Caterers and parcel firms on housing estates want meals and parcels carried from the gate to the door without a courier. They need a sidewalk delivery robot that drives itself on footpaths among pedestrians, keeps its load locked and dry, opens for the customer, shuts itself and returns to its dock. Paths are narrow, with ramps, puddles and kerbs that it may roll off by mistake. It works outdoors all year. Anyone must be able to stop it by hand. If its power fails, staff must be able to open it with a key and push it away.

| Need | Target or limit |
|---|---|
| Volume | 300 a year |
| Works cost | 8,000 euros, tooling spread over 600 robots |
| Payload | 20 kg |
| Largest item | bag of 360 × 290 × 330 mm |
| Size, load bay shut, without the visibility marker | 850 mm long, 700 wide, 850 high at most |
| Visibility marker | tip 1.0 to 1.3 m above ground |
| Mass, empty | 60 kg at most |
| Speed | 1.5 m/s |
| Ramp, laden | 12 degrees, up and parked |
| Turning round | within a path 1.5 m wide |
| Running time | 5 hours |
| Electrics | 24 V, 600 W at most |
| Clearance under the body | 80 mm |
| Puddles | 80 mm deep |
| Mishap | still works after rolling off a 120 mm kerb, laden |
| Weather | rain, −10 to 40 °C |
| Closing force on a hand at the load opening | 150 N at most, while the gap exceeds 5 mm |
| Existing dock | two level contacts, one above the other, 13 mm apart, centred 149 mm above ground; 10 A |

---

**1. What the path asks of the wheels**

At the limits the robot weighs 60 + 20 = 80 kg. A 12 degree ramp with 2% rolling drag asks 80 × 9.81 × (0.208 + 0.020) = 179 N. For a mishap I take about 1.5 kN on one wheel, an estimate for a 150 mm kerb that still has to be tested.

**2. Turning round in 1.5 m**

Two driven wheels in front steer by their speed difference, and two omni wheels behind let the tail swing. The farthest point, the flag's tip, lies 660 mm from the middle of the front axle, so the robot turns in a circle of about 1.32 m.

- Swivel castors lose. A 200 mm castor with 50 mm trail sweeps a radius of 150 mm. Even at the 700 mm width limit it reaches to 50 mm from the centreline, where the chassis must be.
- Four driven wheels would scrub in every turn and add two motors to the cost.

Each omni wheel has 12 large and 12 small rollers, which together follow a 254 mm circle with gaps of about 10 mm, and so roll with hardly a bump.

**3. Motors in the front wheels**

With wheels of 127 mm radius the ramp asks 179 × 0.127 / 2 = 11.4 N m each. A gearless hub motor gives 12 N m rated and 25 N m peak. Its 150 rpm is 2.0 m/s. A geared motor inboard would take chassis room and add a gearbox.

The tyre's middle lies between a 6005 and a 6003 bearing, so in a straight drop neither takes more than about 0.8 kN; a side load adds to that. Spring-applied brakes of 16 N m hold 2 × 16 / 0.127 = 252 N, against 163 N on the ramp. A latching hand lever frees each brake for pushing. A switch on each lever keeps the motors dead meanwhile.

The tyre is airless, so it can't go flat on a round.

**4. Cargo above the wheels, battery below it**

The foam tub stands on a base plate at 280 mm, above the wheels even at full bump. Its room is 327 × 409 mm at the floor and about 366 mm high.

A tub sunk between the wheels would lower the load. But even at 700 mm width only some 358 mm remain between the suspension towers. The bag would fit lengthwise only, and the battery and the suspension's cross tubes would lose their place.

Computer, router and controller stand in a dry bay ahead of the tub. A dam parts the two.

**5. Keeping a kerb out of the sheet metal**

Each wheel rides on a 140 mm arm with 28 mm of travel. The wheel load acts up to 103 mm outboard of the strut: 1.51 kN × 103 mm is about 156 N m.

- The 16 mm pivot pin sees some 390 MPa. It is 42CrMo4 with a yield of 650 MPa.
- Its boss is welded into a 45 × 5 mm tube that crosses the whole box. The tube takes the moment with 156,000 / 5,670 = 28 MPa. Without it the 3 mm walls would bend.
- The struts hang on towers screwed to the box's sides, so their lift goes into those sides and not straight into the base plate.

**6. A lid that shuts on a hand**

The lid asks 5.2 N m. Two torsion springs carry 2 × 18.5 N mm × 110 degrees = 4.07 N m, which leaves 1.13. A self-locking worm gearmotor, 7 N m rated, moves it through 95 degrees in about 3 s.

The controller reverses at 2 N m over need. At the tub's rear rim, 54 mm from the hinge, that is 3.13 / 0.054 = 58 N, and about 96 N with one spring broken. Only the last 4 mm at the front edge get full torque, to squeeze the seal.

A servo swings a steel claw over the striker. The claw's fork is an arc about its pivot, so a pull on the lid can't turn it. A key frees a core in the rear wall, which staff pull to open the claw by cable. Without power, about 25 N at the front edge then lift the lid against the gearmotor's 10 N m overload clutch.

**7. Five hours, and a button that stops everything**

A 25.2 V, 20 Ah battery holds 504 Wh; 450 usable Wh last 5 hours at an average of 90 W. Peak draw of 600 W is 24 A, under the 40 A fuse. The battery lifts out from above, so the wet floor needs no hatch.

The stop button cuts the motors' contactor, the lid and the latch, and drops the brakes. In the rear wall, at 184 mm, its wiring would stay in the sealed box, but people would have to stoop. So it stands on the deck, 708 mm above ground and bedded on sealant, in line with a side post of the lidar's canopy. At 150 mm from the lidar its 30 mm hide 11.5 degrees, where the post, 7 mm thick at 34 mm, hides 11.8 already.

Motor leads leave through hollow axles and hang in slack loops to sealed plugs. A drive wheel comes off with one nut and two plugs. Leads that pass the battery run along the box's sides, clear of its way up.

**8. Water from below and above**

The box's floor lies at 112 mm, and every screw through floor or sides has a bonded seal. A membrane vent at 225 mm lets it breathe. Lip seals and O-rings close the drive wheels. Kerbs round the openings turn rain outward. The lid's seam is 2 mm wide, because the lid grows 0.8 mm in the sun.

**9. Covers for 600 robots**

Injection tools for shells of this size would weigh heavily on 600 robots. Thirteen covers and panes are vacuum formed and routed instead, from ABS and, where light or cameras look through, polycarbonate. This asks for draft, even walls and open backs.

Formed walls scatter. So small blocks are screwed to the frame first and bonded to the covers in place, with the frame as the jig.

**Making**

- Box, walls, plate, ring, brackets: laser-cut sheet, bent where needed. Holes stay clear of the bends.
- Rims, covers, hubs, axles, pins: turned. In each motor cover the bearing seat and the rim that centres the cover are cut in one chucking.
- Arms, strut mounts, yokes: milled from flat bar, so their outlines are prisms.
- Rollers: 7,200 of each size a year justify moulds. Rubber is pressed round nylon cores.
- Tub and tyres: moulded. Small fittings: nylon powder, without tools.
- Bought: motors, brakes, struts, bearings, gearmotor, servo, sensors, battery, converters.

**Assembly**

1. Weld the box with tubes and bosses; ream the bosses in line; coat.
2. Fit the strut mounts, electronics, power button, release lock, pivot pins and rear bracket.
3. Screw on the base plate with its posts.
4. Build each wheel with arm and strut aside, and slide it on its pivot pin.
5. Add computer, controller, and the top ring with lid drive, latch and sensors.
6. Bond covers to their blocks; lower the band and the deck with its stop button.
7. From above: battery, strap, mat, tub. Then lid and flag.

Service runs backwards: the tub lifts out and opens the way to battery, fuses and cover screws.

**Check**

- Payload 20 kg: motors and brakes sized for it; to be tested.
- Bag: met, 409 × 327 × 366 mm at the tightest level for 360 × 290 × 330.
- Size: met, 769 mm long (limit 850), 622 wide over the hubs (700), 769 high without the flag (850).
- Marker: met, 1,167 mm, between 1,000 and 1,300.
- Mass: the budget was 45 kg. The pieces add up to about 51.5 kg, within 60; to be weighed.
- Speed: met, 2.0 m/s at 150 rpm, against 1.5.
- Ramp: the brakes suffice, with 252 N against 163. At 71.5 kg the motors need 10.2 of their rated 12 N m; the 2% drag in this is a guess to be tested. Grip is the weak spot. Front wheels lose load uphill, and with the centre of mass some 0.3 m up they need a friction of 0.6 to 0.7. So the controller makes it climb tail first and park nose down, which puts some 64% of the weight on them: 0.228 / 0.64 = 0.36. To be tested in the wet. Backward it sees low obstacles only with the tail's camera and two sonars; whether these suffice among pedestrians has to be tested too.
- Turning: met, 1.32 m of 1.5.
- Running time: not shown. Electronics, light strip, contactor and brakes are rated at some 64 W, and rolling laden asks 80 × 9.81 × 0.02 × 1.5 = 24 W. Losses, lamps and ramps come on top, so the average has to be worked out for a real round, and the battery enlarged if it passes 90 W.
- Electrics: 24 V met. At peak torque and full speed the motors alone would ask 2 × 25 × 15.7 = 785 W, so the driver has to be limited; the 600 W peak to be measured.
- Clearance: met under the body at rest, with 102 mm empty and about 96 laden, as 20 kg sink the tail by some 6 mm. With all wheels at full bump the body keeps 83 mm, but the tail falls just under 80 for a moment when the rear wheels rise and the front ones droop, so its edge must be raised by some 3 mm. The brake housings, beside the front tyres, hang at 72 mm and dip into the deepest puddle. Their seals lie above it, at 127 − 32 = 95 mm; that they stay dry has to be tested. We must ask the buyer whether the 80 mm count there too; if so, the brakes may be 94 mm across at most.
- Puddles, rain, temperature: to be tested. Lithium-ion cells mustn't be charged below 0 °C, so a battery heater or a frost-free dock has to be chosen first, and the closed front bay's heat at 40 °C worked out.
- Kerb: missed so far. The rear bracket, at 132 mm standing, sinks to 113 with all wheels at full bump, and to about 100 when the rear wheels rise and the front ones droop. That is 20 mm below the kerb's top, so it may strike it. It needs a sprung hinge on which it swings up. Still to be worked out are the pivot, a spring that holds against the dock's push, a stop that keeps the contacts at their height, and slack for their leads. The tail's edge, at about 102 mm, may strike the kerb too. Its path over the kerb has to be drawn, and the edge raised further if they meet, before it proves itself in the test.
- Closing force: the motor reverses at 58 N, or 96 N with a broken spring, against 150. How far the force climbs until the lid stops isn't shown; to be tested.
- Dock: pitch and height met when empty. A 20 kg load, centred 65 mm behind the middle, sinks the contacts by about 7 mm, more than half their pitch. So the controller lets the robot dock only after its delivery, and staff take an undelivered load out first; docking has to be tested. The dock's 10 A leave the 10 A charger fuse no reserve, so it must be a size larger.
- Stop by hand: met, with the button on the deck, 708 mm above ground.
- Without power: key lock, cable and brake levers are drawn; the forces to open and push it are to be tested.
- Volume of 300 a year: the processes above are chosen for it.
- Cost: not costed; parts, work and tools still have to be priced against 8,000 euros. Formed covers, two motors instead of four, gearless drive and laser-cut sheet serve it.

For the buyer: the model that follows doesn't have the bracket's hinge, the raised tail edge or the larger charger fuse yet. Its release waits for these and for the open points and tests above, first of all for proof that the robot holds on a wet ramp.

design.py (build123d, millimetres) builds the pieces and their assembly, and ends with product, the parts list, where each made piece names the folder of its shop programs. Its other words: bodies: what moves as one, the first standing still; joins: how the copies of a body hold; joints: a tree, each at 0 in the pose drawn; stops: copies that meet at the end of a range; loops: pins that close a linkage; rolls: how it runs on the floor; springs: their two ends; cables: drawn only; order: each copy with the way it comes from, and how far; show: about six seconds of the product at work; along: threaded on before the wire is fixed; carries: the load of its use; yearly: how many are made in a year; spec: the ratings, loads, sizes and flows of such a product; drives: what moves each axis; tools: tool points with their payload; tolerances: datums, sizes and fits that matter, by piece. Part 1 of 5:

FILE: design.py
"""Sidewalk delivery robot: two hub motors in front, two omni wheels behind, a powered lid over a foam tub.

The nose points to -x and the robot's left side to -y. The origin lies on the floor, midway between the axles.
"""
import functools
import math

from build123d import *


# ---------------------------------------------------------------- skin
WALL = 3  # formed covers
SEAM, BOND, MASTIC = 1, 0.1, 0.18  # gap between two covers; thin and elastic glue lines
LID_SEAM, TRIM_BOND = 2, 1.2  # the lid grows 0.8 toward the deck in the sun; a bead of adhesive takes up the scatter of two formed walls
HALF_WIDTH, NOSE_X, TAIL_X, BELLY_Z = 264, 357, 342, 380  # the body where it is fullest
SIDE_LEAN_R, NOSE_LEAN_R, TAIL_LEAN_R = 5200, 1900, 2900  # the walls curve in above and below
SIDE_BOW_R, NOSE_BOW_R, TAIL_BOW_R = 7000, 1000, 1300  # and bow out in plan
NOSE_CORNER_R, TAIL_CORNER_R = 80, 72
FRONT_SEAM_X, REAR_SEAM_X, LID_SEAM_X = -232, 244, -146
SHELL_Z, BAND_Z, RIM_Z, LID_Z, CROWN_Z = 291, 623, 666, 668, 714
BROW_Z, BROW_X0, BROW_X1 = 610, -305, -250  # the band is deeper across the nose
CROWN_X, CROWN_ACROSS_R, CROWN_ALONG_R, TOP_EDGE_R, SEAM_EDGE_R, RIM_EDGE_R = -170, 1800, 7000, 20, 5, 5
SKIRT_HALF, SKIRT_Z, ARCH_R, SKIRT_R = 53, 118, 150, 4
TRIM, TRIM_TOP_Z, TRIM_EDGE_R, TRIM_DRAFT = 15, 304, 6, 1.5  # the black edge under the white shells
TRIM_Z, TRIM_INSET, TRIM_BACK_Y = SHELL_Z - TRIM, WALL + TRIM_BOND, 228
NOSE_HALF, NOSE_Z, NOSE_R, NOSE_ROOT_R = 128, 110, 40, 25
TAIL_HALF, TAIL_Z, TAIL_R, TAIL_ROOT_R = 149, 105, 14, 35
LAMP_W, LAMP_H, LAMP_Z, LAMP_R = 408, 89, 434, 14
BARS, BAR_PITCH, BAR_H, BAR_END_Y, BAR_TOP_L, BAR_STEP = 6, 12.5, 6, 196, 16, 5
TAIL_LAMP_W, TAIL_LAMP_H, TAIL_LAMP_Z = 270, 15, 527
WINDOW_W, WINDOW_H, WINDOW_Z, WINDOW_R, PANE_T = 140, 28, 632, 10, 2  # depth camera
EYE_D, EYE_Y, EYE_Z = 20, 118, 636  # round cameras
FLUSH_D, SIDE_EYE_X, SIDE_EYE_Z, TAIL_EYE_Z = 16, 12, 637, 226  # a camera in each side of the band, and one over the release lock
TAIL_SONAR_Y = 60  # beside the tail's camera
MIC_D, MIC_Z = 4, 490  # pinhole over the lamp panel
SONAR_W, SONAR_H, SONAR_Z = 90, 26, 150
NOSE_VENTS, NOSE_VENT_D = [(x, 24 * k) for x in (-295, -270) for k in range(-2, 3)], 11  # in the underside, for sound and water
NOSE_SCREW_X, NOSE_SCREW_DIP, STAY_D = -285, 20, 12  # a screw low in each flank, so many degrees round its lower corner
PORT_W, PORT_H, PORT_Z = 190, 84, 164  # opening in the tail round bracket, release lock and power button
LIDAR_X, LIDAR_HOLE_D, CANOPY_Z = -239, 46, 766
CANOPY_POSTS = [(-236, -34), (-236, 34), (-178, 0)]
STOP_AT = (-226, 149)  # the stop button: a canopy post already hides this place from the lidar
FLAG_X, FLAG_Y, FLAG_Z, FLAG_TOP_Z, FLAG_BOLT_PITCH = 264, 279, 557, 1167, 22
TUB_X0, TUB_X1, TUB_HALF, TUB_R, TUB_WALL = -120, 250, 226, 48, 12
HINGE_X, HINGE_Z, HINGE_Y, NECK_T, NECK_R0, NECK_R1 = 304, 632, 80, 10, 40, 52
STRIKER_X, STRIKER_Z, STRIKER_Y, STRIKER_D = -133, 651, 12, 4
PILLARS = [(x, y) for x in (-100, 205) for y in (-241, 241)]
DECK_BLOCKS = [(x, side * y) for x, y in ((-270, 160), (-185, 168)) for side in (-1, 1)]
CLEAR = {2.5: 2.9, 3: 3.4, 4: 4.5, 5: 5.5, 6: 6.6, 8: 9}  # clearance holes
PITCH = {2.5: 0.45, 3: 0.5, 4: 0.7, 5: 0.8, 6: 1, 8: 1.25}
UP = (Align.CENTER, Align.CENTER, Align.MIN)
FAR = 900

# ---------------------------------------------------------------- frame
SHEET, BEND_R = 3, 4  # bent aluminium and steel
BOX_X0, BOX_X1, BOX_HALF, BOX_Z, BOX_FLANGE_Y = -228, 308, 140, 112, 166
FLOOR_Z = BOX_Z + SHEET
PLATE_Z, PLATE_T, PLATE_INSET = 280, 4, 10
PLATE_TOP = PLATE_Z + PLATE_T
RING_Z, RING_T, RING_INSET = 579, 4, 4.5
RING_TOP = RING_Z + RING_T
MAT, MAT_T = (330, 400), 1.5
POST, POSTS = 20, [(x, side * y) for x, y in ((-152, 205), (278, 185)) for side in (-1, 1)]
BOX_BOLTS = [(x, y) for x in range(-180, 271, 90) for y in (-156.5, 156.5)]
PLATE_WINDOW, FUSE_WINDOW_X = (110, 256), 136  # one over the battery, and one over the fuses
TRUNK, TRUNK_D, SONAR_WAY, TAIL_WAY = (-165, -30), 30, (-312, 70), (318, 30)  # grommets in the base plate
LEAD_SLOT, LEAD_BORE = (13, 24), 8  # the ways to nose and tail: the bare slot passes a USB plug, and its slit grommet goes round the leads afterwards
TRUNK_BORE, TRUNK_LEADS = 24, [(TRUNK[0] + x, TRUNK[1] + y, d) for x, y, d in ((1, -7, 5), (-7, 1, 4), (0, 7, 4), (7, 1, 3), (-6, -6, 4))]  # 12 V, 24 V, CAN, stop and brake rail, release cable
RING_WAY, SWITCH_WAY = (-235, 95), (268, 35)  # cable ways through the top ring
VENT_D, VENT_Z = 12, 225  # the sealed box breathes through its front wall, high inside the nose
DAM_X, DAM_T = -131, 6  # parts the dry front bay from the tub's bay
BLOCK_L, BLOCK_W, BLOCK_H, BLOCK_HOLE = 26, 20, 12, 18  # bonded inside the shells
LOW_BLOCKS, HIGH_BLOCKS = (110, 176, (-180, 160)), (140, 160, (-205, 185))  # y on the nose, y on the tail, x on the sides
LOW_BLOCK_LEAN, HIGH_BLOCK_LEAN, DECK_BLOCK_LEAN, DECK_BLOCK = 1.8, -4, 5.2, 16

# ---------------------------------------------------------------- suspension: the struts show
AXLE_X, WHEEL_R, DRIVE_Y, OMNI_Y = 210, 127, 272, 280
ARM_L, ARM_SLOPE, ARM_T, ARM_Y, ARM_BOSS_R, LUG_R, LUG_RISE = 140, 10, 24, 198, 17, 9, 32  # the pivot lies outside the tyre, where a driver reaches its screw
PIVOT_X, PIVOT_Z = AXLE_X - ARM_L * math.cos(math.radians(ARM_SLOPE)), WHEEL_R + ARM_L * math.sin(math.radians(ARM_SLOPE))
ARM_WAIST, BUMP, DROOP = 26, 8, 3.5  # its depth between the bosses, and its swing in degrees
PIVOT_D, BUSH_D, BOSS_D, BOSS_L, SET_SCREW_Y = 16, 18, 30, 50, 172
CROSS_D, CROSS_WALL, CROSS_HALF = 45, 5, 150  # the tubes that carry the pivots
BOSS_Y1, PIN_END_Y = ARM_Y - ARM_T / 2 - 1.4, ARM_Y + ARM_T / 2 + 1.1
BOSS_Y0 = BOSS_Y1 - BOSS_L
EYE_W, STRUT_TOP_Z, SPRING_D, SPRING_WIRE, SEAT = 17.8, 266, 34, 3.5, 16
STRUT_PIN_D, STRUT_PIN_L, STRUT_PIN_SUNK = 8, 30, 12
EYE_ROOM = STRUT_PIN_L - STRUT_PIN_SUNK
STRUT_Y, STRUT_LOW_Z = ARM_Y - ARM_T / 2 - EYE_ROOM / 2, WHEEL_R + LUG_RISE
STRUT_L = STRUT_TOP_Z - STRUT_LOW_Z
MOUNT_T, MOUNT_FOOT, MOUNT_NECK, MOUNT_SCREWS_Z = 20, 8, 17, (133, 218, 243)
MOUNT_REACH = STRUT_Y - EYE_ROOM / 2 - BOX_HALF
KEY, ARM_KEY_L, HUB_KEY_L, AXLE_D, NUT_H = 5, 32, 12, 16, 14.8

# ---------------------------------------------------------------- drive wheel: z runs outward from the tyre's middle
TYRE_HALF, RIM_R, RIM_HALF, SEAT_R, SEAT_HALF = 29, 87, 26, 82, 22.5
TYRE_CELLS, TYRE_ROWS, SIPE_SLANT = 40, ((108, 9), (94.5, 7)), 35  # cells in a row; radius and size of each row; the shoulders' grooves
COVER_R, COVER_Z, COVER_T, COVER_SCREW_R, COVER_SCREWS, SPIGOT_R = 67, 22, 4, 60, 6, 53
DOME_R, DOME_Z, HUB_RINGS = 50, 34, ((27, 37), (16, 39))
BACK_R, BACK_Z, BACK_SCREW_R, BACK_BOSS_R, BACK_FACE_Z = 80, -23.5, 76, 27.5, -38  # inner cover
LIP_R, LIP_CONE_R, TYRE_STRETCH = 85.5, 82.5, 2  # the tyre is drawn warm over the rim's coned inner lip, and its stretch then holds some 60 N m
MAGNET_R, GAP_R, STATOR_BORE_R, STACK_Z0, STACK_Z1, POLES, TEETH = 71, 62.6, 30, -16.5, 9.5, 20, 24
STATOR_TIGHT = 0.1  # the stator is shrunk on its carrier, which is aluminium: the fit stays tight in frost
CARRIER_Z0, CARRIER_Z1, CARRIER_HOLE_R, CARRIER_HOLE_D, HALL_SCREW_R, HALL_SCREW_ANGLE = -1, 15, 20.5, 13, 24, 50
HALL_SOCKET, ENCODER_SOCKET = (40, 172.5), (37.5, 121)  # radius and angle of the Hall board's two sockets
ENCODER_BORE, ENCODER_D, ENCODER_T, ENCODER_PILOT = 44, 64, 2.7, 1.5
CORD, CORD_DEEP, CORD_WIDE, BACK_CORD_R = 1.5, 1.2, 2.05, 71.5  # the O-rings under both covers, squeezed by 20%
INNER_BEARING_Z, BRAKE_D, BRAKE_Z1, BRAKE_PIN_R, AXLE_BORE, LEAD_Z, LEAD_ANGLE = -30, 110, -42, 23, 7.5, -22, 40
BRAKE_END_Z, BRAKE_LEVER_Z, BRAKE_DISC_R, BRAKE_DISC_T, BRAKE_GAP, BRAKE_SEAL_R, BRAKE_SEAL_T, BRAKE_FREE = -30, -52, 50, 2.8, 0.2, 31.5, 5, 90
BRAKE_LEVER_W, BRAKE_SWITCH, BRAKE_SWITCH_ANGLE = 9, (9, 13, 7), 13  # the switch: radial, along the rim, along the axle; it stands so far round from the lever's pivot
SHIM, END_PLAY = (17, 24, 1), 0.1  # DIN 988, chosen in steps of 0.1 to leave the wheel 0.05 to 0.15 of end play, and the encoder 0.5 of air or more
BEARINGS = {"6003": (17, 35, 10, 22.8), "6005": (25, 47, 12, 32)}  # bore, outside, width, inner ring's outside
BEARING_TIGHT = {"6003": 0.03, "6005": 0.035}  # of the outer rings (clearance C3), which turn with the wheels: in aluminium they stay tight to 80 C

# ---------------------------------------------------------------- omni wheel: z runs outward from the rollers' plane
ROLLERS, BIG_AT, BIG_HALF, SMALL_AT, SMALL_HALF = 12, 99, 16, 116.5, 10.5
RIBS, GROOVE_W, GROOVE_DEEP = 5, 1.6, 1.6
CORE_R, CORE_WALL, CORE_HALF, BIG_PIN_D, BIG_PIN_L, SMALL_PIN_D = 22.5, 2.5, 11.6, 5, 40, 5
CORE_RIBS, CORE_RIB_T, CORE_RIB_HALF, TREAD_LAND = 6, 1.8, 11, 0.8
SMALL_CORE_R, CORE_PLAY, YOKE_FACE, SADDLE_GAP = 6, 0.25, 12, 1  # the moulded cores still run when they are wet and swollen
YOKE_T, YOKE_FOOT_R, YOKE_SCREW_R, YOKE_EAR, YOKE_NECK, YOKE_NECK_R = 12, 44, 51, 14, 6, (70, 79)
HUB_R, HUB_FLANGE_T, HUB_NOSE_R, HUB_Z0, HUB_Z1, HUB_BEARING_Z = 58, 8, 22, -22, 20, 6
CAP_R, CAP_Z0, CAP_EDGE_Z, CAP_Z1, CAP_WALL = 70, 10, 19, 27, 2.5
CAP_GROOVE, CAP_GROOVE_R, CAP_FINGERS, CAP_SLOT = (11, 13.5), 21.4, 6, 12  # the cap's fingers catch in a groove of the hub's nose

# ---------------------------------------------------------------- lid drive and latch
LID_OPEN, CLAW_OPEN = 95, 40
LINER_Z, LINER_INSET, LINER_X0, RIB_T, TUB_TOP_Z, TUB_DRAFT = 675, 8.5, -140, 12, 668, 1.5
LINER_TOP, SEAL_T, SEAL_W, LID_PAD_T, GUARD_T, BUFFER_Y, KERB_T, KERB_W, LIDAR_SEAL_T = LINER_Z + WALL, 10, 7, 8, 6, 30, 4, 6, 5
STRIKER_THREAD, STRIKER_BAR_W, STRIKER_BAR_T = 22, 16, 8
NECK_HUB_R, SPOKE_ANGLE, SPOKE_W, NECK_FOOT_X1, NECK_SCREWS_X = 11, 200, 12, 292, (260, 278)
SHOE_X0, SHOE_X1, SHOE_W, SHOE_T = 255, 283, 25, 8
SPAR_X0, SPAR_X1, SPAR_Y, SPAR_W, SPAR_T, SPAR_SCREWS_X = 115, 287, 102, 16, 10, (125, 240)
RIB_Y, SPAR_Z = SPAR_Y - (SPAR_W + RIB_T) / 2, LINER_TOP + SPAR_T / 2
SIDE_RIB_T, SIDE_RIB_X1, SIDE_RIB_Y = 4, TUB_X1 - TUB_WALL / 2, TUB_HALF - TUB_WALL / 2  # over the seal's side runs
SHOE_Y0, SHOE_SCREW_Z = HINGE_Y + NECK_T / 2, LINER_Z - SHOE_T / 2
GEARBOX_HALF, GEARBOX_W, MOTOR_BRACKET_T, GEARBOX_HOLES = 16.5, 40, 4, [(x, z) for x in (-15, 15) for z in (13, -35)]
SLEEVE_Y0, SLEEVE_Y1, HINGE_D, SWITCH_R, SWITCH_LEAD, FOOT = 18, 36, 10, 15, 21, 28
CHEEK_Y, CHEEK_T, CHEEK_HALF, CHEEK_CROWN, CHEEK_SCREW_X, STOP_R, STOP_D, STOP_L = 74, 10, 18, 29.5, 11, 23, 8, 20
COIL_D, COIL_WIRE, COIL_TURNS, COIL_PITCH, COIL_PRELOAD = 15, 3, 15, 3.3, 110  # the lid's two springs: mean diameter, and degrees wound up when it is shut
TANG_R, TANG_L, TANG_BEND_R, COIL_LEG = 26, 8, 6, 60
FOOT_SCREWS = [(x, 19) for x in (-12, 12)]  # in the foot of a lid bracket, from its upright
CLAW_X, CLAW_Z, CLAW_T, CLAW_BORE, CLAW_FLATS, SERVO_EAR_Y, STEADY_Y = -141, 608, 4, 6, 4.5, 13.7, -3.5
RELEASE, CLAW_TAIL_W = (22, 160), 12  # radius and angle of the claw's eye for the release cable
LOCK_D, LOCK_L, LOCK_CORE_D, RELEASE_PULL, SHEATH_D, SHEATH_STOP_L = 19, 40, 12, 16, 4, 10  # the release lock, beside the power button
LOCK_SWITCH, SHUT_SWITCH, SWITCH_GAP = (9, 25), (STRIKER_X, -60), 0.8  # one sensor sees the claw's flank, the other a screw in the lid's front edge
TARGET_HEAD, CLAW_PLAY = 2.8, 0.3  # that screw's flat head; the latched lid's lift off its buffers, set by the striker's nuts
SERVO_HOLES = [(x, z) for x in (-34.85, 14.65) for z in (-5, 5)]
LATCH_FOOT_SCREWS = [(x, 19) for x in (-32, 10)]
LATCH_SCREWS = [(CLAW_X + x, SERVO_EAR_Y + y) for x, y in LATCH_FOOT_SCREWS] + [(CLAW_X + x, STEADY_Y - y) for x, y in FOOT_SCREWS]

# ---------------------------------------------------------------- sensors, lamps and electrics
MAST_X, MAST_FOOT_X, LIDAR_Z, DOME_TOP_Z, LIDAR_DOME_R, COLLAR_Z = -306, -332, 680, 740, 21, 716
MAST_SCREWS = [(-324, y) for y in (-62, 62)]
LIDAR_SCREWS = [(LIDAR_X + x, y) for x in (-24, 24) for y in (-18, 18)]
CAMERA_SCREWS = [(y, WINDOW_Z) for y in (-22.5, 22.5)] + [(side * EYE_Y + y, EYE_Z) for side in (-1, 1) for y in (-9, 9)]
PLUG_WAY = (16, 10)  # passes a USB plug's overmould
CANOPY_X0, CANOPY_X1, CANOPY_HALF, CANOPY_POST_D = -284, -170, 48, 7
BOARD_T, LAMP_BOARD_X, LAMP_BOARD_Y, LAMP_BOARD, LAMP_SCREW_PITCH = 1.6, -318, 178, (34, 96), 86
TAIL_BOARD_X, TAIL_BOARD, TAIL_SCREW_Y, SONAR_Y, SONAR_X = 314, (292, 15), 140, 24, -332
TAIL_SLOT = (4.8, 3.2)  # at one end of the tail board, for the lens grows more than the board
CONTROLLER_AT, CONTROLLER, CONTROLLER_HOLES, STANDOFF_H = (-243, 33), (110, 124), [(x, y) for x in (-50, 50) for y in (-57, 57)], 8
SOCKETS = {name: (x, y) for x, column in (  # on the controller
    (-46, {"computer": -45, "driver": -32, "left lamp": -20, "shut switch": -9, "lock switch": 2, "strip": 15, "front sonars": 30, "right lamp": 44}),
    (46, {"supply": -46, "stop": -33, "servo": -19, "lid motor": -2, "open switch": 14, "rear sonars": 28, "tail lamp": 42})) for name, y in column.items()}
SOCKET_H, TAIL_SOCKET_Y, LAMP_SOCKET_Y = 7, 128, 10
BRACKET_X, BRACKET_HALF, BRACKET_Z, BRACKET_H, BRACKET_FOOT_Y, BRACKET_BOLT_Y = 402, 62, 149, 34, 90, 79
CONTACT, CONTACT_PITCH, CONTACT_BLOCK, CONTACT_SCREW_Y = (44, 8, 6), 13, (72, 30, 8), 29
TERMINAL_D, TERMINAL_L, LUG_T, LOCK_WASHER_T = 7, 9, 0.8, 1.2  # a brass sleeve between lug and contact
BUTTON_Y, BUTTON_Z, MOTOR_LEAD_X, MOTOR_LEAD_Z, BRAKE_LEAD_X, BRAKE_LEAD_Z = 41, 184, -60, 215, -130, 245
MOTOR_PLUG, BRAKE_PLUG, SOCKET_BACK = (16, 13, 38), (8, 9, 28), 8  # the socket's thread, the plug's diameter and its end; both plugs pass the axle nut
BATTERY, BATTERY_ROOM, CRADLE_T, CRADLE_W = (85, 210, 120), 3, 12, 22  # it stands between the cross tubes, with so much room to any metal
STRAP_T, STRAP_LIP, STRAP_BOLT_Y, STRAP_RISE, STRAP_WINDOW, STRAP_WINDOW_Y, PAD, PAD_T = 2, 20, 116, 125, 56, 70, 70, 7
SIDE_RUN_Y = 130  # leads pass the battery along the box's sides, out of its way up
UNITS = {  # bought boxes: middle, length, width, height, screw holes from the middle
    "driver": ((-160, -50), 97, 150, 31, [(x, y) for x in (-40, 40) for y in (-66, 66)]),
    "contactor": ((150, -75), 44, 64, 58, [(0, -26), (0, 26)]),
    "fuses": ((150, 55), 50, 90, 36, [(0, -38), (0, 38)]),
    "converter": ((-188, 80), 58, 74, 32, [(0, -31), (0, 31)]),
    "stabiliser": ((-128, 80), 42, 74, 22, [(0, -31), (0, 31)]),
    "diode": ((215, 75), 40, 50, 30, [(0, -18), (0, 18)]),
    "computer": ((-252, -112), 105, 130, 56, [(x, y) for x in (-40, 40) for y in (-71, 71)]),
    "router": ((-252, 150), 84, 74, 26, [(0, -43), (0, 43)]),
    "speaker": ((-323, 0), 36, 70, 20, [(0, -41), (0, 41)]),
}
IN_BOX, ON_PLATE = ("driver", "contactor", "fuses", "converter", "stabiliser", "diode"), ("computer", "router")
ROD_D, FERRULE_D, FERRULE_Z0, FERRULE_Z1, MOUNT_D, SOCKET_Z, BACKING_Y = 6, 12, 575, 680, 44, 612, 238
PENNANT_L, PENNANT_H, PENNANT_T, PENNANT_WRAP = 125, 120, 0.8, 300
SIDES = (-1, 1)
CORNERS = [(end, side) for end in (-1, 1) for side in SIDES]  # front left, front right, rear left, rear right


# ---------------------------------------------------------------- features that many pieces share
def polar(r, angle):
    return r * math.cos(math.radians(angle)), r * math.sin(math.radians(angle))


def ring_of(r, count, start=0):
    return [polar(r, start + 360 * k / count) for k in range(count)]


def rounded(*corners):
    """A face through corners (x, y) or (x, y, radius)."""
    with BuildSketch() as face:
        with BuildLine():
            Polyline(*[c[:2] for c in corners], close=True)
        make_face()
        for c in corners:
            if len(c) > 2 and c[2]:
                fillet(face.vertices().sort_by_distance((c[0], c[1], 0))[0], c[2])
    flat = face.face()
    return flat if flat.normal_at().Z > 0 else -flat


def turned(*corners, mode=Mode.ADD):
    """Revolves corners (radius, z) or (radius, z, fillet) about Z into the part being built."""
    revolve(Plane.XZ * rounded(*corners), Axis.Z, mode=mode)


def prism(face, plane, start, end, mode=Mode.ADD):
    """Extrudes a face that is drawn on plane, from start to end along the plane's normal."""
    extrude(plane.offset(start) * face, end - start, dir=plane.z_dir, mode=mode)


def panel(width, height, radius=0, at=(0, 0)):
    u, v = at
    return rounded(*[(u + i * width / 2, v + j * height / 2, radius) for i, j in ((-1, -1), (1, -1), (1, 1), (-1, 1))])


def block(x0, x1, y0, y1, z0, z1, mode=Mode.ADD):
    with Locations(((x0 + x1) / 2, (y0 + y1) / 2, (z0 + z1) / 2)):
        Box(abs(x1 - x0), abs(y1 - y0), abs(z1 - z0), mode=mode)


def pegs(spots, way, d, length, mode=Mode.ADD):
    """Round pegs that start at the spots and run along way."""
    add([Solid.make_cylinder(d / 2, length, Plane(spot, z_dir=way)) for spot in spots], mode=mode)


def holes(spots, way, d, depth):
    pegs(spots, way, d, depth, Mode.SUBTRACT)


def drilled(spots, way, d, depth):
    """Blind holes that end in the drill's point."""
    holes(spots, way, d, depth)
    add([Solid.make_cone(d / 2, 0, 0.3 * d, Plane(spot, z_dir=way).offset(depth)) for spot in spots], mode=Mode.SUBTRACT)


def tapped(spots, way, d, depth):
    """Blind threads, drilled three pitches deeper."""
    holes(spots, way, d, depth)
    drilled(spots, way, d - PITCH[d], depth + 3 * PITCH[d])


def countersunk(spots, way, d, depth):
    holes(spots, way, CLEAR[d], depth)
    add([Solid.make_cone(1.12 * d + 0.05, 0, 1.12 * d + 0.05, Plane(spot, z_dir=way)) for spot in spots], mode=Mode.SUBTRACT)


def level(spots, z):
    return [(x, y, z) for x, y in spots]


# ---------------------------------------------------------------- the body's shape
def plan_arcs(z, inset=0):
    """The plan at height z: half width, and for nose and tail the corner's start, middle and end and the tip."""
    lean = (z - BELLY_Z) ** 2 / 2
    half, side_r, ends = HALF_WIDTH - lean / SIDE_LEAN_R - inset, SIDE_BOW_R - inset, []
    for way, tip, lean_r, bow_r, corner_r in ((-1, NOSE_X, NOSE_LEAN_R, NOSE_BOW_R, NOSE_CORNER_R), (1, TAIL_X, TAIL_LEAN_R, TAIL_BOW_R, TAIL_CORNER_R)):
        tip, bow_r, corner_r = tip - lean / lean_r - inset, bow_r - inset, corner_r - inset
        side_centre, end_centre = Vector(0, half - side_r), Vector(tip - bow_r, 0)
        span = end_centre - side_centre
        along = ((side_r - corner_r) ** 2 - (bow_r - corner_r) ** 2 + span.length**2) / (2 * span.length)
        across = math.sqrt((side_r - corner_r) ** 2 - along**2)
        centre = side_centre + (span * along + Vector(span.Y, -span.X) * across) / span.length
        a, b = (centre - side_centre).normalized(), (centre - end_centre).normalized()
        spots = [centre + n * corner_r for n in (a, (a + b).normalized(), b)] + [Vector(tip, 0)]
        ends.append([Vector(way * p.X, p.Y, z) for p in spots])
    return half, *ends


def outline(z, inset=0):
    """Eight tangent arcs: two sides, nose, tail and four corners."""
    half, nose, tail = plan_arcs(z, inset)
    left = lambda *spots: [Vector(p.X, -p.Y, p.Z) for p in spots]
    side = [tail[0], Vector(0, half, z), nose[0]]
    arcs = [side, nose[:3], [nose[2], nose[3], *left(nose[2])], left(*nose[2::-1]), left(*side[::-1]), left(*tail[:3]), [*left(tail[2]), tail[3], tail[2]], tail[2::-1]]
    return Wire([Edge.make_three_point_arc(*a) for a in arcs])


def on_skin(origin, way, inset=0):
    """Where a level ray from inside meets the skin, and the skin's outward direction in plan there."""
    line = outline(origin[2], inset)
    ray = Edge.make_line(origin, Vector(origin) + Vector(way) * FAR)
    spot = line.closest_points(ray)[0]
    tangent = line.tangent_at(line.param_at_point(spot))
    out = Vector(tangent.Y, -tangent.X, 0)
    return spot, out if out.dot(Vector(way)) > 0 else -out


@functools.cache
def hull(inset=0):
    """The whole body as one solid; every cover is cut from it."""
    return Solid.make_loft([outline(z, inset) for z in range(60, 761, 140)])


@functools.cache
def hull_wall(outer=0, thickness=WALL):
    return hull(outer).cut(hull(outer + thickness))


def crown_z(x, y, inset=0):
    return CROWN_Z - inset - (x - CROWN_X) ** 2 / (2 * CROWN_ALONG_R) - y**2 / (2 * CROWN_ACROSS_R)


@functools.cache
def crown(inset=0):
    """All that lies under the crowned top."""
    reach, floor = 300, 645
    with BuildPart() as part:
        for x in (-400, 0, 400):
            with BuildSketch(Plane.YZ.offset(x)):
                with BuildLine():
                    arch = ThreePointArc(*[(y, crown_z(x, y, inset)) for y in (-reach, 0, reach)])
                    Polyline(arch @ 1, (reach, floor), (-reach, floor), arch @ 0)
                make_face()
        loft()
    return part.solid()


@functools.cache
def top_body(side, inset=0):
    """Deck (side -1) or lid (side 1) as a solid, with its drafted wall at the seam."""
    seam = Plane((LID_SEAM_X + side * (LID_SEAM / 2 + inset), 0, LID_Z), z_dir=(side, 0, -math.tan(math.radians(1.5))))
    with BuildPart() as part:
        add(hull(inset))
        add(crown(inset), mode=Mode.INTERSECT)
        fillet(part.faces().sort_by(Axis.Z)[-1].edges(), TOP_EDGE_R - inset)
        split(bisect_by=seam)
        wall = part.faces().filter_by(GeomType.PLANE).sort_by(Axis.Z)[-1]
        fillet(wall.edges().sort_by(Axis.Z)[1:], SEAM_EDGE_R - inset)
    return part.solid()


@functools.cache
def band_body(inset=0):
    with BuildPart() as part:
        add(hull(inset))
        block(-FAR, FAR, -FAR, FAR, BROW_Z - 12, RIM_Z - inset, Mode.INTERSECT)
        fillet(part.faces().sort_by(Axis.Z)[-1].edges(), RIM_EDGE_R - inset)
    return part.solid()


def tongue(half, bottom, rim, bottom_r, root_r, grow=0, top=TRIM_TOP_Z + 10):
    """A strip above rim with a tongue that hangs from its middle: a skirt between two arches, the nose or the tail."""
    half, bottom, rim, reach = half + grow, bottom - grow, rim - grow, 420
    right = [(half, bottom, bottom_r + grow), (half, rim, root_r - grow), (reach, rim), (reach, top)]
    return rounded(*right, *[(-c[0], *c[1:]) for c in right[::-1]])


TRIMS = {  # the plane that it is drawn on, how far out it ends and starts, its tongue
    "nose": (Plane((0, 0, 0), x_dir=(0, -1, 0), z_dir=(-1, 0, 0)), NOSE_X, -FRONT_SEAM_X, (NOSE_HALF, NOSE_Z, TRIM_Z, NOSE_R, NOSE_ROOT_R)),
    "tail": (Plane.YZ, TAIL_X, REAR_SEAM_X, (TAIL_HALF, TAIL_Z, TRIM_Z, TAIL_R, TAIL_ROOT_R)),
    "side": (Plane.XZ, HALF_WIDTH, TRIM_BACK_Y, (SKIRT_HALF + TRIM, SKIRT_Z - TRIM, TRIM_Z, SKIRT_R + TRIM, ARCH_R - TRIM)),
}
NOSE_PLANE = TRIMS["nose"][0]


@functools.cache
def trim_body(which, inset=0):
    """A black lower cover as a solid: the skin, cut to its tongue, with a drafted return along the lower edge."""
    plane, tip, back, shape = TRIMS[which]
    back -= 8
    grow = (tip - back) * math.tan(math.radians(TRIM_DRAFT))
    with BuildPart() as part:
        loft([plane.offset(tip) * tongue(*shape, -inset), plane.offset(back) * tongue(*shape, grow - inset, TRIM_TOP_Z + 16)], ruled=True)
        add(hull(TRIM_INSET + inset), mode=Mode.INTERSECT)
        if which == "side":
            block(FRONT_SEAM_X - 20, REAR_SEAM_X + 12, -FAR, FAR, 0, FAR, Mode.INTERSECT)
        skin = hull(TRIM_INSET + inset).shell()
        lower = [e for e in part.edges() if all(skin.distance_to(e @ t) < 0.01 and (e @ t).Z < TRIM_Z + 2 * WALL for t in (0, 0.5, 1))]
        fillet(lower, TRIM_EDGE_R - inset)
    return part.solid()


def brow(lift=0):
    """Side view of all that lies below the edge between shells and band."""
    return rounded((-FAR, 0), (FAR, 0), (FAR, BAND_Z + lift), (BROW_X1, BAND_Z + lift), (BROW_X0, BROW_Z + lift), (-FAR, BROW_Z + lift))


def lamp_window(grow=0):
    return panel(LAMP_W + 2 * grow, LAMP_H + 2 * grow, LAMP_R + grow, (0, LAMP_Z))


def lamp_bars(side, grow=0):
    """Six stacked bars at one end of the lamp panel, longer toward the bottom."""
    bars = []
    for k in range(BARS):
        length = BAR_TOP_L + k * BAR_STEP
        bars.append(panel(length + 2 * grow, BAR_H + 2 * grow, 2.2 + grow, (side * (BAR_END_Y - length / 2), LAMP_Z + BAR_PITCH * ((BARS - 1) / 2 - k))))
    return bars


def tail_lamp_window():
    return panel(TAIL_LAMP_W + 3.2, TAIL_LAMP_H + 0.6, 2.2, (0, TAIL_LAMP_Z))


def side_outline():
    return tongue(SKIRT_HALF, SKIRT_Z, SHELL_Z, SKIRT_R, ARCH_R, top=FAR)


def tub_outline(grow=0):
    return panel(TUB_X1 - TUB_X0 + 2 * grow, 2 * (TUB_HALF + grow), TUB_R + grow, ((TUB_X0 + TUB_X1) / 2, 0))


def lidar_room(grow=0):
    return panel(150 + 2 * grow, 100 + 2 * grow, 10 + grow, (LIDAR_X + 2, 0))


def rim_openings():
    """Through the band's top: cargo opening, slots for hinge arms and striker, room for the lidar."""
    slots = [panel(NECK_R1 + 1, NECK_T + 4, 4, (HINGE_X - NECK_R1 / 2 + 2.5, y)) for y in (-HINGE_Y, HINGE_Y)]
    return [tub_outline(0.5).fuse(*[panel(30, NECK_T + 4, 0, (TUB_X1, y)) for y in (-HINGE_Y, HINGE_Y)], *slots).clean().face(),
            panel(10, 2 * STRIKER_Y + 10, 4, (STRIKER_X, 0)), lidar_room()]


def camera_window():
    return panel(WINDOW_W, WINDOW_H, WINDOW_R, (0, WINDOW_Z))


def sonar_window():
    return panel(SONAR_W, SONAR_H, 10, (0, SONAR_Z))


def tail_port():
    return panel(PORT_W, PORT_H, 8, (0, PORT_Z))


def pane_outline():
    return panel(2 * EYE_Y + EYE_D + 16, WINDOW_H + 10, 0, (0, WINDOW_Z + 1))


TAIL_EYES = [(y, TAIL_EYE_Z) for y in (0, -TAIL_SONAR_Y, TAIL_SONAR_Y)]
FLAG_BOLTS = [(FLAG_X, FLAG_Z + k * FLAG_BOLT_PITCH / 2) for k in (-1, 1)]


# ---------------------------------------------------------------- covers
def make_front_shell():
    with BuildPart() as part:
        add(hull_wall())
        block(-FAR, FRONT_SEAM_X - SEAM / 2, -FAR, FAR, SHELL_Z, FAR, Mode.INTERSECT)
        prism(brow(), Plane.XZ, -FAR, FAR, Mode.INTERSECT)
        prism(lamp_window(), NOSE_PLANE, 0, FAR, Mode.SUBTRACT)
        holes([(-NOSE_X, 0, MIC_Z)], (1, 0, 0), MIC_D, 10)
    return part.part


def make_rear_shell():
    with BuildPart() as part:
        add(hull_wall())
        block(REAR_SEAM_X + SEAM / 2, FAR, -FAR, FAR, SHELL_Z, BAND_Z, Mode.INTERSECT)
        prism(tail_lamp_window(), Plane.YZ, 0, FAR, Mode.SUBTRACT)
        holes([(x, FLAG_Y, z) for x, z in FLAG_BOLTS], (0, -1, 0), CLEAR[5], 40)
    return part.part


def make_left_panel():
    with BuildPart() as part:
        add(hull_wall())
        block(FRONT_SEAM_X + SEAM / 2, REAR_SEAM_X - SEAM / 2, -FAR, 0, 0, BAND_Z, Mode.INTERSECT)
        prism(side_outline(), Plane.XZ, 0, FAR, Mode.INTERSECT)
    return part.part


def make_right_panel():
    return mirror(make_left_panel(), Plane.XZ)


def make_band():
    with BuildPart() as part:
        add(band_body())
        add(band_body(WALL), mode=Mode.SUBTRACT)
        prism(brow(SEAM / 2), Plane.XZ, -FAR, FAR, Mode.SUBTRACT)
        for opening in rim_openings():
            prism(opening, Plane.XY, RIM_Z - WALL - 1, RIM_Z + 1, Mode.SUBTRACT)
        holes(level(PILLARS + DECK_BLOCKS, RIM_Z), (0, 0, -1), CLEAR[4], WALL)
        prism(camera_window(), NOSE_PLANE, 300, FAR, Mode.SUBTRACT)
        holes([(-NOSE_X, y, EYE_Z) for y in (-EYE_Y, EYE_Y)], (1, 0, 0), EYE_D, 40)
        holes([(SIDE_EYE_X, -HALF_WIDTH, SIDE_EYE_Z)], (0, 1, 0), FLUSH_D, 2 * HALF_WIDTH)
        holes(level([SHUT_SWITCH], RIM_Z), (0, 0, -1), CLEAR[5], WALL)
    return part.part


def make_deck():
    with BuildPart() as part:
        add(top_body(-1))
        add(top_body(-1, WALL), mode=Mode.SUBTRACT)
        split(bisect_by=Plane.XY.offset(LID_Z))
        holes([(LIDAR_X, 0, CROWN_Z)], (0, 0, -1), LIDAR_HOLE_D, 10)
        holes([BUTTONS[0].position + STOP_OUT], -STOP_OUT, 22.3, 10)
        holes(level(CANOPY_POSTS, CROWN_Z + 1), (0, 0, -1), CLEAR[3], 10)
    return part.part


def make_lid_skin():
    with BuildPart() as part:
        add(top_body(1))
        add(top_body(1, WALL), mode=Mode.SUBTRACT)
        split(bisect_by=Plane.XY.offset(LID_Z))
    return part.part


def nose_flank(side, x, depth=0):
    """The point that lies so deep under the nose's lower corner, on its screw's line, and the way out there."""
    radius = NOSE_R + (NOSE_X + x) * math.tan(math.radians(TRIM_DRAFT)) - depth
    y, z = polar(1, -NOSE_SCREW_DIP)
    return Vector(NOSE_SCREW_X, side * (NOSE_HALF - NOSE_R + radius * y), NOSE_Z + NOSE_R + radius * z), Vector(0, side * y, z)


def make_nose():
    with BuildPart() as part:
        add(trim_body("nose"))
        add(trim_body("nose", WALL), mode=Mode.SUBTRACT)
        block(-FAR, FRONT_SEAM_X - SEAM / 2, -FAR, FAR, 0, TRIM_TOP_Z, Mode.INTERSECT)
        prism(sonar_window(), NOSE_PLANE, 300, FAR, Mode.SUBTRACT)
        holes(level(NOSE_VENTS, NOSE_Z - 5), (0, 0, 1), NOSE_VENT_D, 10)
        for side in SIDES:
            spot, out = nose_flank(side, NOSE_SCREW_X, -1)
            holes([spot], -out, CLEAR[4], WALL + 2)
    return part.part


def make_tail():
    with BuildPart() as part:
        add(trim_body("tail"))
        add(trim_body("tail", WALL), mode=Mode.SUBTRACT)
        block(REAR_SEAM_X + SEAM / 2, FAR, -FAR, FAR, 0, TRIM_TOP_Z, Mode.INTERSECT)
        prism(tail_port(), Plane.YZ, 300, FAR, Mode.SUBTRACT)
        holes([(TAIL_X, y, z) for y, z in TAIL_EYES], (-1, 0, 0), FLUSH_D, 20)
    return part.part


@functools.cache
def make_left_trim():
    with BuildPart() as part:
        add(trim_body("side"))
        add(trim_body("side", WALL), mode=Mode.SUBTRACT)
        block(FRONT_SEAM_X + SEAM / 2, REAR_SEAM_X - SEAM / 2, -FAR, -TRIM_BACK_Y, 0, TRIM_TOP_Z, Mode.INTERSECT)
    return part.part


def make_right_trim():
    return mirror(make_left_trim(), Plane.XZ)


def make_lamp_panel():
    with BuildPart() as part:
        add(hull_wall())
        prism(lamp_window(-MASTIC), NOSE_PLANE, 0, FAR, Mode.INTERSECT)
        for bar in lamp_bars(-1) + lamp_bars(1):
            prism(bar, NOSE_PLANE, 0, FAR, Mode.SUBTRACT)
    return part.part


def make_seam_sealant():
    """A bead in the seams between the four shells, and under the band."""
    with BuildPart() as seams:
        prism((brow(SEAM / 2) - brow()).face(), Plane.XZ, -FAR, FAR)
        for x in (FRONT_SEAM_X, REAR_SEAM_X):
            block(x - SEAM / 2, x + SEAM / 2, -FAR, FAR, SHELL_Z, BAND_Z)
    with BuildPart() as part:
        add(hull_wall(1, WALL - 1.2))
        add(seams.part, mode=Mode.INTERSECT)
    return part.part


def end_bond(x0, x1):
    """The bead that holds a black lower cover behind its shell."""
    with BuildPart() as part:
        add(hull_wall(WALL + BOND / 2, TRIM_BOND - BOND))
        block(x0, x1, -FAR, FAR, SHELL_Z + 1, TRIM_TOP_Z - 1, Mode.INTERSECT)
    return part.part


def make_nose_bond():
    return end_bond(-FAR, FRONT_SEAM_X - SEAM)


def make_tail_bond():
    return end_bond(REAR_SEAM_X + SEAM, FAR)


@functools.cache
def make_left_bond():
    """It follows the wheel arches and the skirt."""
    width = TRIM_TOP_Z - SHELL_Z - 1
    with BuildPart() as part:
        add(hull_wall(WALL + BOND / 2, TRIM_BOND - BOND))
        block(FRONT_SEAM_X + SEAM, REAR_SEAM_X - SEAM, -FAR, 0, 0, TRIM_TOP_Z, Mode.INTERSECT)
        prism(tongue(SKIRT_HALF, SKIRT_Z, SHELL_Z, SKIRT_R, ARCH_R, -1), Plane.XZ, 0, FAR, Mode.INTERSECT)
        prism(tongue(SKIRT_HALF, SKIRT_Z, SHELL_Z, SKIRT_R + width, ARCH_R, -width), Plane.XZ, 0, FAR, Mode.SUBTRACT)
    return part.part


def make_right_bond():
    return mirror(make_left_bond(), Plane.XZ)


def make_lens_sealant():
    """Fills the tail lamp's window round the lens."""
    with BuildPart() as part:
        add(hull_wall(0.5, WALL - 1))
        prism(tail_lamp_window(), Plane.YZ, 0, FAR, Mode.INTERSECT)
        prism(panel(TAIL_LAMP_W, TAIL_LAMP_H, 0, (0, TAIL_LAMP_Z)), Plane.YZ, 0, FAR, Mode.SUBTRACT)
    return part.part


def make_camera_pane():
    with BuildPart() as part:
        add(hull_wall(WALL + MASTIC, PANE_T))
        prism(pane_outline(), NOSE_PLANE, 0, FAR, Mode.INTERSECT)
    return part.part


# ---------------------------------------------------------------- places
def at(origin, z=(0, 0, 1), x=None):
    return Plane(origin, x_dir=x, z_dir=z).location


def seats(spots, z=(0, 0, 1)):
    return [at(spot, z) for spot in spots]


def bent(spots, thickness, radius):
    """The section of a sheet whose middle runs through the spots, with square bends of that inside radius."""
    path = [Vector(*p) for p in spots]
    ways = [(b - a).normalized() for a, b in zip(path, path[1:])]
    left, right = [], []
    for k, p in enumerate(path):
        before, after = ways[max(k - 1, 0)], ways[min(k, len(ways) - 1)]
        turn = before.cross(after).Z
        out = (Vector(-before.Y, before.X) + Vector(-after.Y, after.X) * abs(turn)) * thickness / 2
        left.append(((p + out).X, (p + out).Y, turn and radius + thickness * (turn < 0)))
        right.append(((p - out).X, (p - out).Y, turn and radius + thickness * (turn > 0)))
    return rounded(*left, *right[::-1])


def plan_face(z, inset):
    return Face(outline(z, inset)).translate((0, 0, -z))

@functools.cache
def shell_blocks(high):
    """Where the bonded blocks stand, two on each shell: front, rear, left, right. A block's x points at its wall.

    They are screwed to the frame first and the shell is bonded to them there, so that the frame is their jig."""
    z, lean, wall = (RING_Z - BLOCK_H / 2, HIGH_BLOCK_LEAN, WALL) if high else (PLATE_TOP + BLOCK_H / 2, LOW_BLOCK_LEAN, WALL + TRIM_INSET)
    nose, tail, sides = HIGH_BLOCKS if high else LOW_BLOCKS
    rays = [((0, side * reach), (way, 0, 0), r) for way, reach, r in ((-1, nose, NOSE_LEAN_R), (1, tail, TAIL_LEAN_R)) for side in SIDES]
    rays += [((x, 0), (0, side, 0), SIDE_LEAN_R) for side in SIDES for x in sides]
    places = []
    for start, way, r in rays:
        wedge = abs((BELLY_Z - z) / r - math.tan(math.radians(lean))) * BLOCK_H / 2  # the glue fills it
        spot, out = on_skin((*start, z), way, wall + BOND + wedge)
        places.append(at(spot - out * BLOCK_HOLE - (0, 0, BLOCK_H / 2), x=out))
    return places


def block_holes(high):
    return [(place.position.X, place.position.Y) for place in shell_blocks(high)]


def unit_holes(*names):
    return [(UNITS[n][0][0] + x, UNITS[n][0][1] + y) for n in names for x, y in UNITS[n][4]]


MOUNT_SCREWS = [(end * AXLE_X, z) for end in (-1, 1) for z in MOUNT_SCREWS_Z]
STANDOFFS = [(CONTROLLER_AT[0] + x, CONTROLLER_AT[1] + y) for x, y in CONTROLLER_HOLES]
STRAP_BOLTS = [(0, side * STRAP_BOLT_Y) for side in SIDES]
BRACKET_BOLTS = [(side * BRACKET_BOLT_Y, BRACKET_Z) for side in SIDES]
LID_FOOT_SCREWS = [(HINGE_X + x, GEARBOX_HALF + y) for x, y in FOOT_SCREWS]
CHEEK_SCREWS = [(HINGE_X + end * CHEEK_SCREW_X, side * (CHEEK_Y - CHEEK_T / 2)) for end, side in CORNERS]
LID_SCREWS = [(x, side * SPAR_Y) for side in SIDES for x in NECK_SCREWS_X]
COIL_ANGLE = 360 * COIL_TURNS + SPOKE_ANGLE - math.degrees(math.acos(COIL_D / 2 / TANG_R))  # from the leg to the spoke, round to the upright leg
COIL_Y0 = HINGE_Y + NECK_T / 2 + TANG_BEND_R
COIL_Y1 = COIL_Y0 + COIL_PITCH * COIL_ANGLE / 360
GLAND = at((BOX_X1, 0, BRACKET_Z), (1, 0, 0))
VENT = at((BOX_X0, 0, VENT_Z), (-1, 0, 0))
MOTOR_SOCKETS, BRAKE_SOCKETS = ([at((x, side * BOX_HALF, z), (0, side, 0)) for side in SIDES] for x, z in ((MOTOR_LEAD_X, MOTOR_LEAD_Z), (BRAKE_LEAD_X, BRAKE_LEAD_Z)))
RELEASE_EYE = (CLAW_X + polar(*RELEASE)[0], 0, CLAW_Z + polar(*RELEASE)[1])
STOP_OUT = Vector((STOP_AT[0] - CROWN_X) / CROWN_ALONG_R, STOP_AT[1] / CROWN_ACROSS_R, 1).normalized()  # square to the crowned deck
BUTTONS = [at((*STOP_AT, crown_z(*STOP_AT, -0.05)), STOP_OUT), at((BOX_X1, BUTTON_Y, BUTTON_Z), (1, 0, 0))]  # stop on the deck, power in the rear wall
RELEASE_LOCK = at((BOX_X1, 0, BUTTON_Z), (1, 0, 0))


# ---------------------------------------------------------------- frame
def make_chassis_box():
    mid, floor, flange = BOX_HALF - SHEET / 2, BOX_Z + SHEET / 2, PLATE_Z - SHEET / 2
    with BuildPart() as part:
        prism(bent([(-BOX_FLANGE_Y, flange), (-mid, flange), (-mid, floor), (mid, floor), (mid, flange), (BOX_FLANGE_Y, flange)], SHEET, BEND_R), Plane.YZ, BOX_X0, BOX_X1)
        for x, z, d in ((-PIVOT_X, PIVOT_Z, CROSS_D + 0.3), (PIVOT_X, PIVOT_Z, CROSS_D + 0.3), (MOTOR_LEAD_X, MOTOR_LEAD_Z, MOTOR_PLUG[0] + 0.3), (BRAKE_LEAD_X, BRAKE_LEAD_Z, BRAKE_PLUG[0] + 0.3)):
            holes([(x, -BOX_HALF, z)], (0, 1, 0), d, 2 * BOX_HALF)
        holes([(x, -BOX_HALF, z) for x, z in MOUNT_SCREWS], (0, 1, 0), CLEAR[6], 2 * BOX_HALF)
        holes(level(BOX_BOLTS, PLATE_Z), (0, 0, -1), 6.4, SHEET)  # for clinch nuts
        holes(level(unit_holes(*IN_BOX), BOX_Z), (0, 0, 1), CLEAR[4], SHEET)
        holes(level(STRAP_BOLTS, BOX_Z), (0, 0, 1), CLEAR[5], SHEET)
    return part.part


def end_wall():
    half, foot = BOX_HALF - SHEET - BOND, FLOOR_Z + BOND
    return rounded((-half, foot, BEND_R), (half, foot, BEND_R), (half, PLATE_Z), (-half, PLATE_Z))


def make_front_wall():
    with BuildPart() as part:
        prism(end_wall(), Plane.YZ, BOX_X0, BOX_X0 + SHEET)
        holes([VENT.position], (1, 0, 0), VENT_D + 0.3, SHEET)
    return part.part


STAY_TIP_X = NOSE_SCREW_X - STAY_D / 2


def make_nose_stay():
    """Welded to the front wall: it takes a screw of the nose. z = 0 lies on that screw."""
    with BuildPart() as part:
        pegs([(0, 0, STAY_TIP_X - NOSE_SCREW_X)], (0, 0, 1), STAY_D, BOX_X0 - STAY_TIP_X)
        holes([(STAY_D / 2, 0, 0)], (-1, 0, 0), 4, STAY_D)
    return part.part


def make_rear_wall():
    with BuildPart() as part:
        prism(end_wall(), Plane.YZ, BOX_X1 - SHEET, BOX_X1)
        holes([BUTTONS[1].position], (-1, 0, 0), 22.3, SHEET)  # 22 mm panel hole of IEC 60947-5-1
        holes([GLAND.position], (-1, 0, 0), 16.3, SHEET)
        holes([RELEASE_LOCK.position], (-1, 0, 0), LOCK_D + 0.3, SHEET)
        holes([(BOX_X1, y, z) for y, z in BRACKET_BOLTS], (-1, 0, 0), 8.75, SHEET)  # for clinch nuts
    return part.part


def make_cross_tube():
    """Welded through both sides of the box. A kerb's 156 N m bend the tube, with 28 MPa, and not the walls; z runs across the robot."""
    return tube(CROSS_D - 2 * CROSS_WALL, CROSS_D, -CROSS_HALF, CROSS_HALF)


BOSS_SPIGOT_R = CROSS_D / 2 - CROSS_WALL - 0.1
PIVOT_BOSS = [(PIVOT_D / 2 + 0.5, BOSS_Y0), (BOSS_SPIGOT_R - 1, BOSS_Y0), (BOSS_SPIGOT_R, BOSS_Y0 + 1), (BOSS_SPIGOT_R, CROSS_HALF), (CROSS_D / 2, CROSS_HALF), (CROSS_D / 2, CROSS_HALF + 4),
              (BOSS_D / 2, CROSS_HALF + 15), (BOSS_D / 2, BOSS_Y1 - 1), (BOSS_D / 2 - 1, BOSS_Y1), (PIVOT_D / 2 + 0.5, BOSS_Y1), (PIVOT_D / 2, BOSS_Y1 - 0.5), (PIVOT_D / 2, BOSS_Y0 + 0.5)]


def make_pivot_boss():
    """Welded into the end of a cross tube; z runs outward from the robot's middle, and x points up."""
    with BuildPart() as part:
        turned(*PIVOT_BOSS)
        holes([(BOSS_D / 2, 0, SET_SCREW_Y)], (-1, 0, 0), 5, BOSS_D / 2)
    return part.part


def lead_slot(grow=0, at=(0, 0)):
    with BuildSketch() as face:
        with Locations(at):
            SlotOverall(LEAD_SLOT[1] + 2 * grow, LEAD_SLOT[0] + 2 * grow, rotation=90)
    return face.face()


def make_base_plate():
    with BuildPart() as part:
        prism(plan_face(PLATE_Z, PLATE_INSET), Plane.XY, PLATE_Z, PLATE_TOP)
        for opening in (*[panel(*PLATE_WINDOW, 6, (x, 0)) for x in (0, FUSE_WINDOW_X)], lead_slot(at=SONAR_WAY), lead_slot(at=TAIL_WAY)):
            prism(opening, Plane.XY, PLATE_Z, PLATE_TOP, Mode.SUBTRACT)
        holes([(*TRUNK, PLATE_Z)], (0, 0, 1), TRUNK_D, PLATE_T)
        countersunk(level(BOX_BOLTS, PLATE_TOP), (0, 0, -1), 5, PLATE_T)
        countersunk(level(POSTS, PLATE_Z), (0, 0, 1), 5, PLATE_T)
        holes(level(block_holes(False) + unit_holes(*ON_PLATE, "speaker"), PLATE_Z), (0, 0, 1), 4, PLATE_T)
        holes(level(STANDOFFS, PLATE_Z), (0, 0, 1), 3, PLATE_T)
    return part.part


def post_section():
    """A 20 x 20 profile with a slot in each face."""
    half = POST / 2
    quarter = [(half, -half + 1), (half, -3), (half - 2, -3), (half - 2, -5.5), (half - 3.5, -5.5), (half - 5.5, -3), (half - 5.5, 3), (half - 3.5, 5.5), (half - 2, 5.5), (half - 2, 3), (half, 3), (half, half - 1)]
    return [p for turn in (lambda x, y: (x, y), lambda x, y: (-y, x), lambda x, y: (-x, -y), lambda x, y: (y, -x)) for p in (turn(*q) for q in quarter)]


def make_post():
    with BuildPart() as part:
        prism(rounded(*post_section()), Plane.XY, 0, RING_Z - PLATE_TOP)
        tapped([(0, 0, 0)], (0, 0, 1), 5, 15)
        tapped([(0, 0, RING_Z - PLATE_TOP)], (0, 0, -1), 5, 15)
    return part.part


def make_top_ring():
    with BuildPart() as part:
        prism(plan_face(BAND_Z, RING_INSET), Plane.XY, RING_Z, RING_TOP)
        prism(tub_outline(-1), Plane.XY, RING_Z, RING_TOP, Mode.SUBTRACT)
        prism(panel(2 * GEARBOX_W, 2 * GEARBOX_HALF + 2, 2, (HINGE_X + GEARBOX_W / 2 - 1, 0)), Plane.XY, RING_Z, RING_TOP, Mode.SUBTRACT)
        for side in SIDES:
            prism(panel(90, 110, 15, (RING_WAY[0], side * RING_WAY[1])), Plane.XY, RING_Z, RING_TOP, Mode.SUBTRACT)
        holes([(*SWITCH_WAY, RING_Z)], (0, 0, 1), 8, RING_T)
        holes([(*RELEASE_EYE[:2], RING_Z)], (0, 0, 1), 6, RING_T)
        holes([(HINGE_X + COIL_D / 2, side * COIL_Y1, RING_Z) for side in SIDES], (0, 0, 1), COIL_WIRE + 1, RING_T)  # for the lid springs' legs
        holes(level(POSTS + CHEEK_SCREWS, RING_Z), (0, 0, 1), CLEAR[5], RING_T)
        holes(level(block_holes(True), RING_Z), (0, 0, 1), CLEAR[4], RING_T)
        holes(level(PILLARS + LID_FOOT_SCREWS + LATCH_SCREWS + MAST_SCREWS, RING_Z), (0, 0, 1), 4, RING_T)
    return part.part


def shell_block(lean, hole):
    """Its end leans like the wall that it is bonded to."""
    tip = BLOCK_H / 2 * math.tan(math.radians(lean))
    with BuildPart() as part:
        prism(rounded((BLOCK_HOLE - BLOCK_L, 0), (BLOCK_HOLE - tip, 0), (BLOCK_HOLE + tip, BLOCK_H), (BLOCK_HOLE - BLOCK_L, BLOCK_H)), Plane.XZ, -BLOCK_W / 2, BLOCK_W / 2)
        holes([(0, 0, 0)], (0, 0, 1), hole, BLOCK_H)
    return part.part


def make_low_block():
    return shell_block(LOW_BLOCK_LEAN, CLEAR[4])


def make_high_block():
    return shell_block(HIGH_BLOCK_LEAN, 4)


DECK_BLOCK_H = round(crown_z(*DECK_BLOCKS[0], WALL) - RIM_Z - 0.12, 2)


def make_deck_block():
    half, tip = DECK_BLOCK / 2, DECK_BLOCK / 2 * math.tan(math.radians(DECK_BLOCK_LEAN))
    with BuildPart() as part:
        prism(rounded((-half, 0), (half, 0), (half, DECK_BLOCK_H - tip), (-half, DECK_BLOCK_H + tip)), Plane.XZ, -half, half)
        tapped([(0, 0, 0)], (0, 0, 1), 4, 12)
    return part.part


TUB_Z, TUB_FLOOR_T, TUB_WIDEST_Z = PLATE_TOP + MAT_T, 15, RIM_Z - WALL


def tub_room():
    with BuildPart() as room:
        extrude(Plane.XY.offset(TUB_TOP_Z) * tub_outline(-TUB_WALL), TUB_TOP_Z - TUB_Z - TUB_FLOOR_T, dir=(0, 0, -1), taper=TUB_DRAFT)
        fillet(room.edges().group_by(Axis.Z)[0], 15)
    return room.part


def make_tub():
    """Lifts out for cleaning, and so opens the way to battery and fuses, and to the covers' screws."""
    with BuildPart() as part:
        extrude(Plane.XY.offset(TUB_WIDEST_Z) * tub_outline(), TUB_WIDEST_Z - TUB_Z, dir=(0, 0, -1), taper=TUB_DRAFT)
        fillet(part.edges().group_by(Axis.Z)[0], 20)
        extrude(Plane.XY.offset(TUB_WIDEST_Z) * tub_outline(), TUB_TOP_Z - TUB_WIDEST_Z, dir=(0, 0, 1), taper=3)
        add(tub_room(), mode=Mode.SUBTRACT)
    return part.part


def make_floor_mat():
    """Closes the base plate's windows: drips that pass the tub while the lid is open leave at the plate's edge, behind the dam."""
    with BuildPart() as part:
        prism(panel(*MAT, 30, ((TUB_X0 + TUB_X1) / 2, 0)), Plane.XY, PLATE_TOP, TUB_Z)
    return part.part


DAM_HALF = round(on_skin((DAM_X, 0, PLATE_Z), (0, 1, 0), PLATE_INSET)[0].Y, 1)


def make_dam():
    """Stands across the base plate, between the tub and the electronics. It is of the plate's metal, and grows with it."""
    with BuildPart() as part:
        block(DAM_X, DAM_X + DAM_T, -DAM_HALF, DAM_HALF, PLATE_TOP, TRIM_TOP_Z)
    return part.part


def make_bay_sealant():
    """Closes the plate's edge ahead of the dam against the front tyres' spray, and the dam's ends."""
    foot, back = PLATE_TOP - 2, DAM_X + DAM_T
    with BuildPart() as part:
        add(hull(TRIM_INSET + WALL + BOND))
        prism(rounded((-FAR, foot), (back, foot), (back, TRIM_TOP_Z), (DAM_X, TRIM_TOP_Z), (DAM_X, PLATE_TOP), (-FAR, PLATE_TOP)), Plane.XZ, -FAR, FAR, Mode.INTERSECT)
        prism(plan_face(PLATE_Z, PLATE_INSET - BOND), Plane.XY, PLATE_Z, TRIM_TOP_Z + 1, Mode.SUBTRACT)
    return part.part


# ---------------------------------------------------------------- suspension
LUG = (ARM_L - LUG_RISE * math.sin(math.radians(ARM_SLOPE)), LUG_RISE * math.cos(math.radians(ARM_SLOPE)))
KEYWAY_TO = 2.3  # depth of a hub's keyway for a 5 mm key, DIN 6885
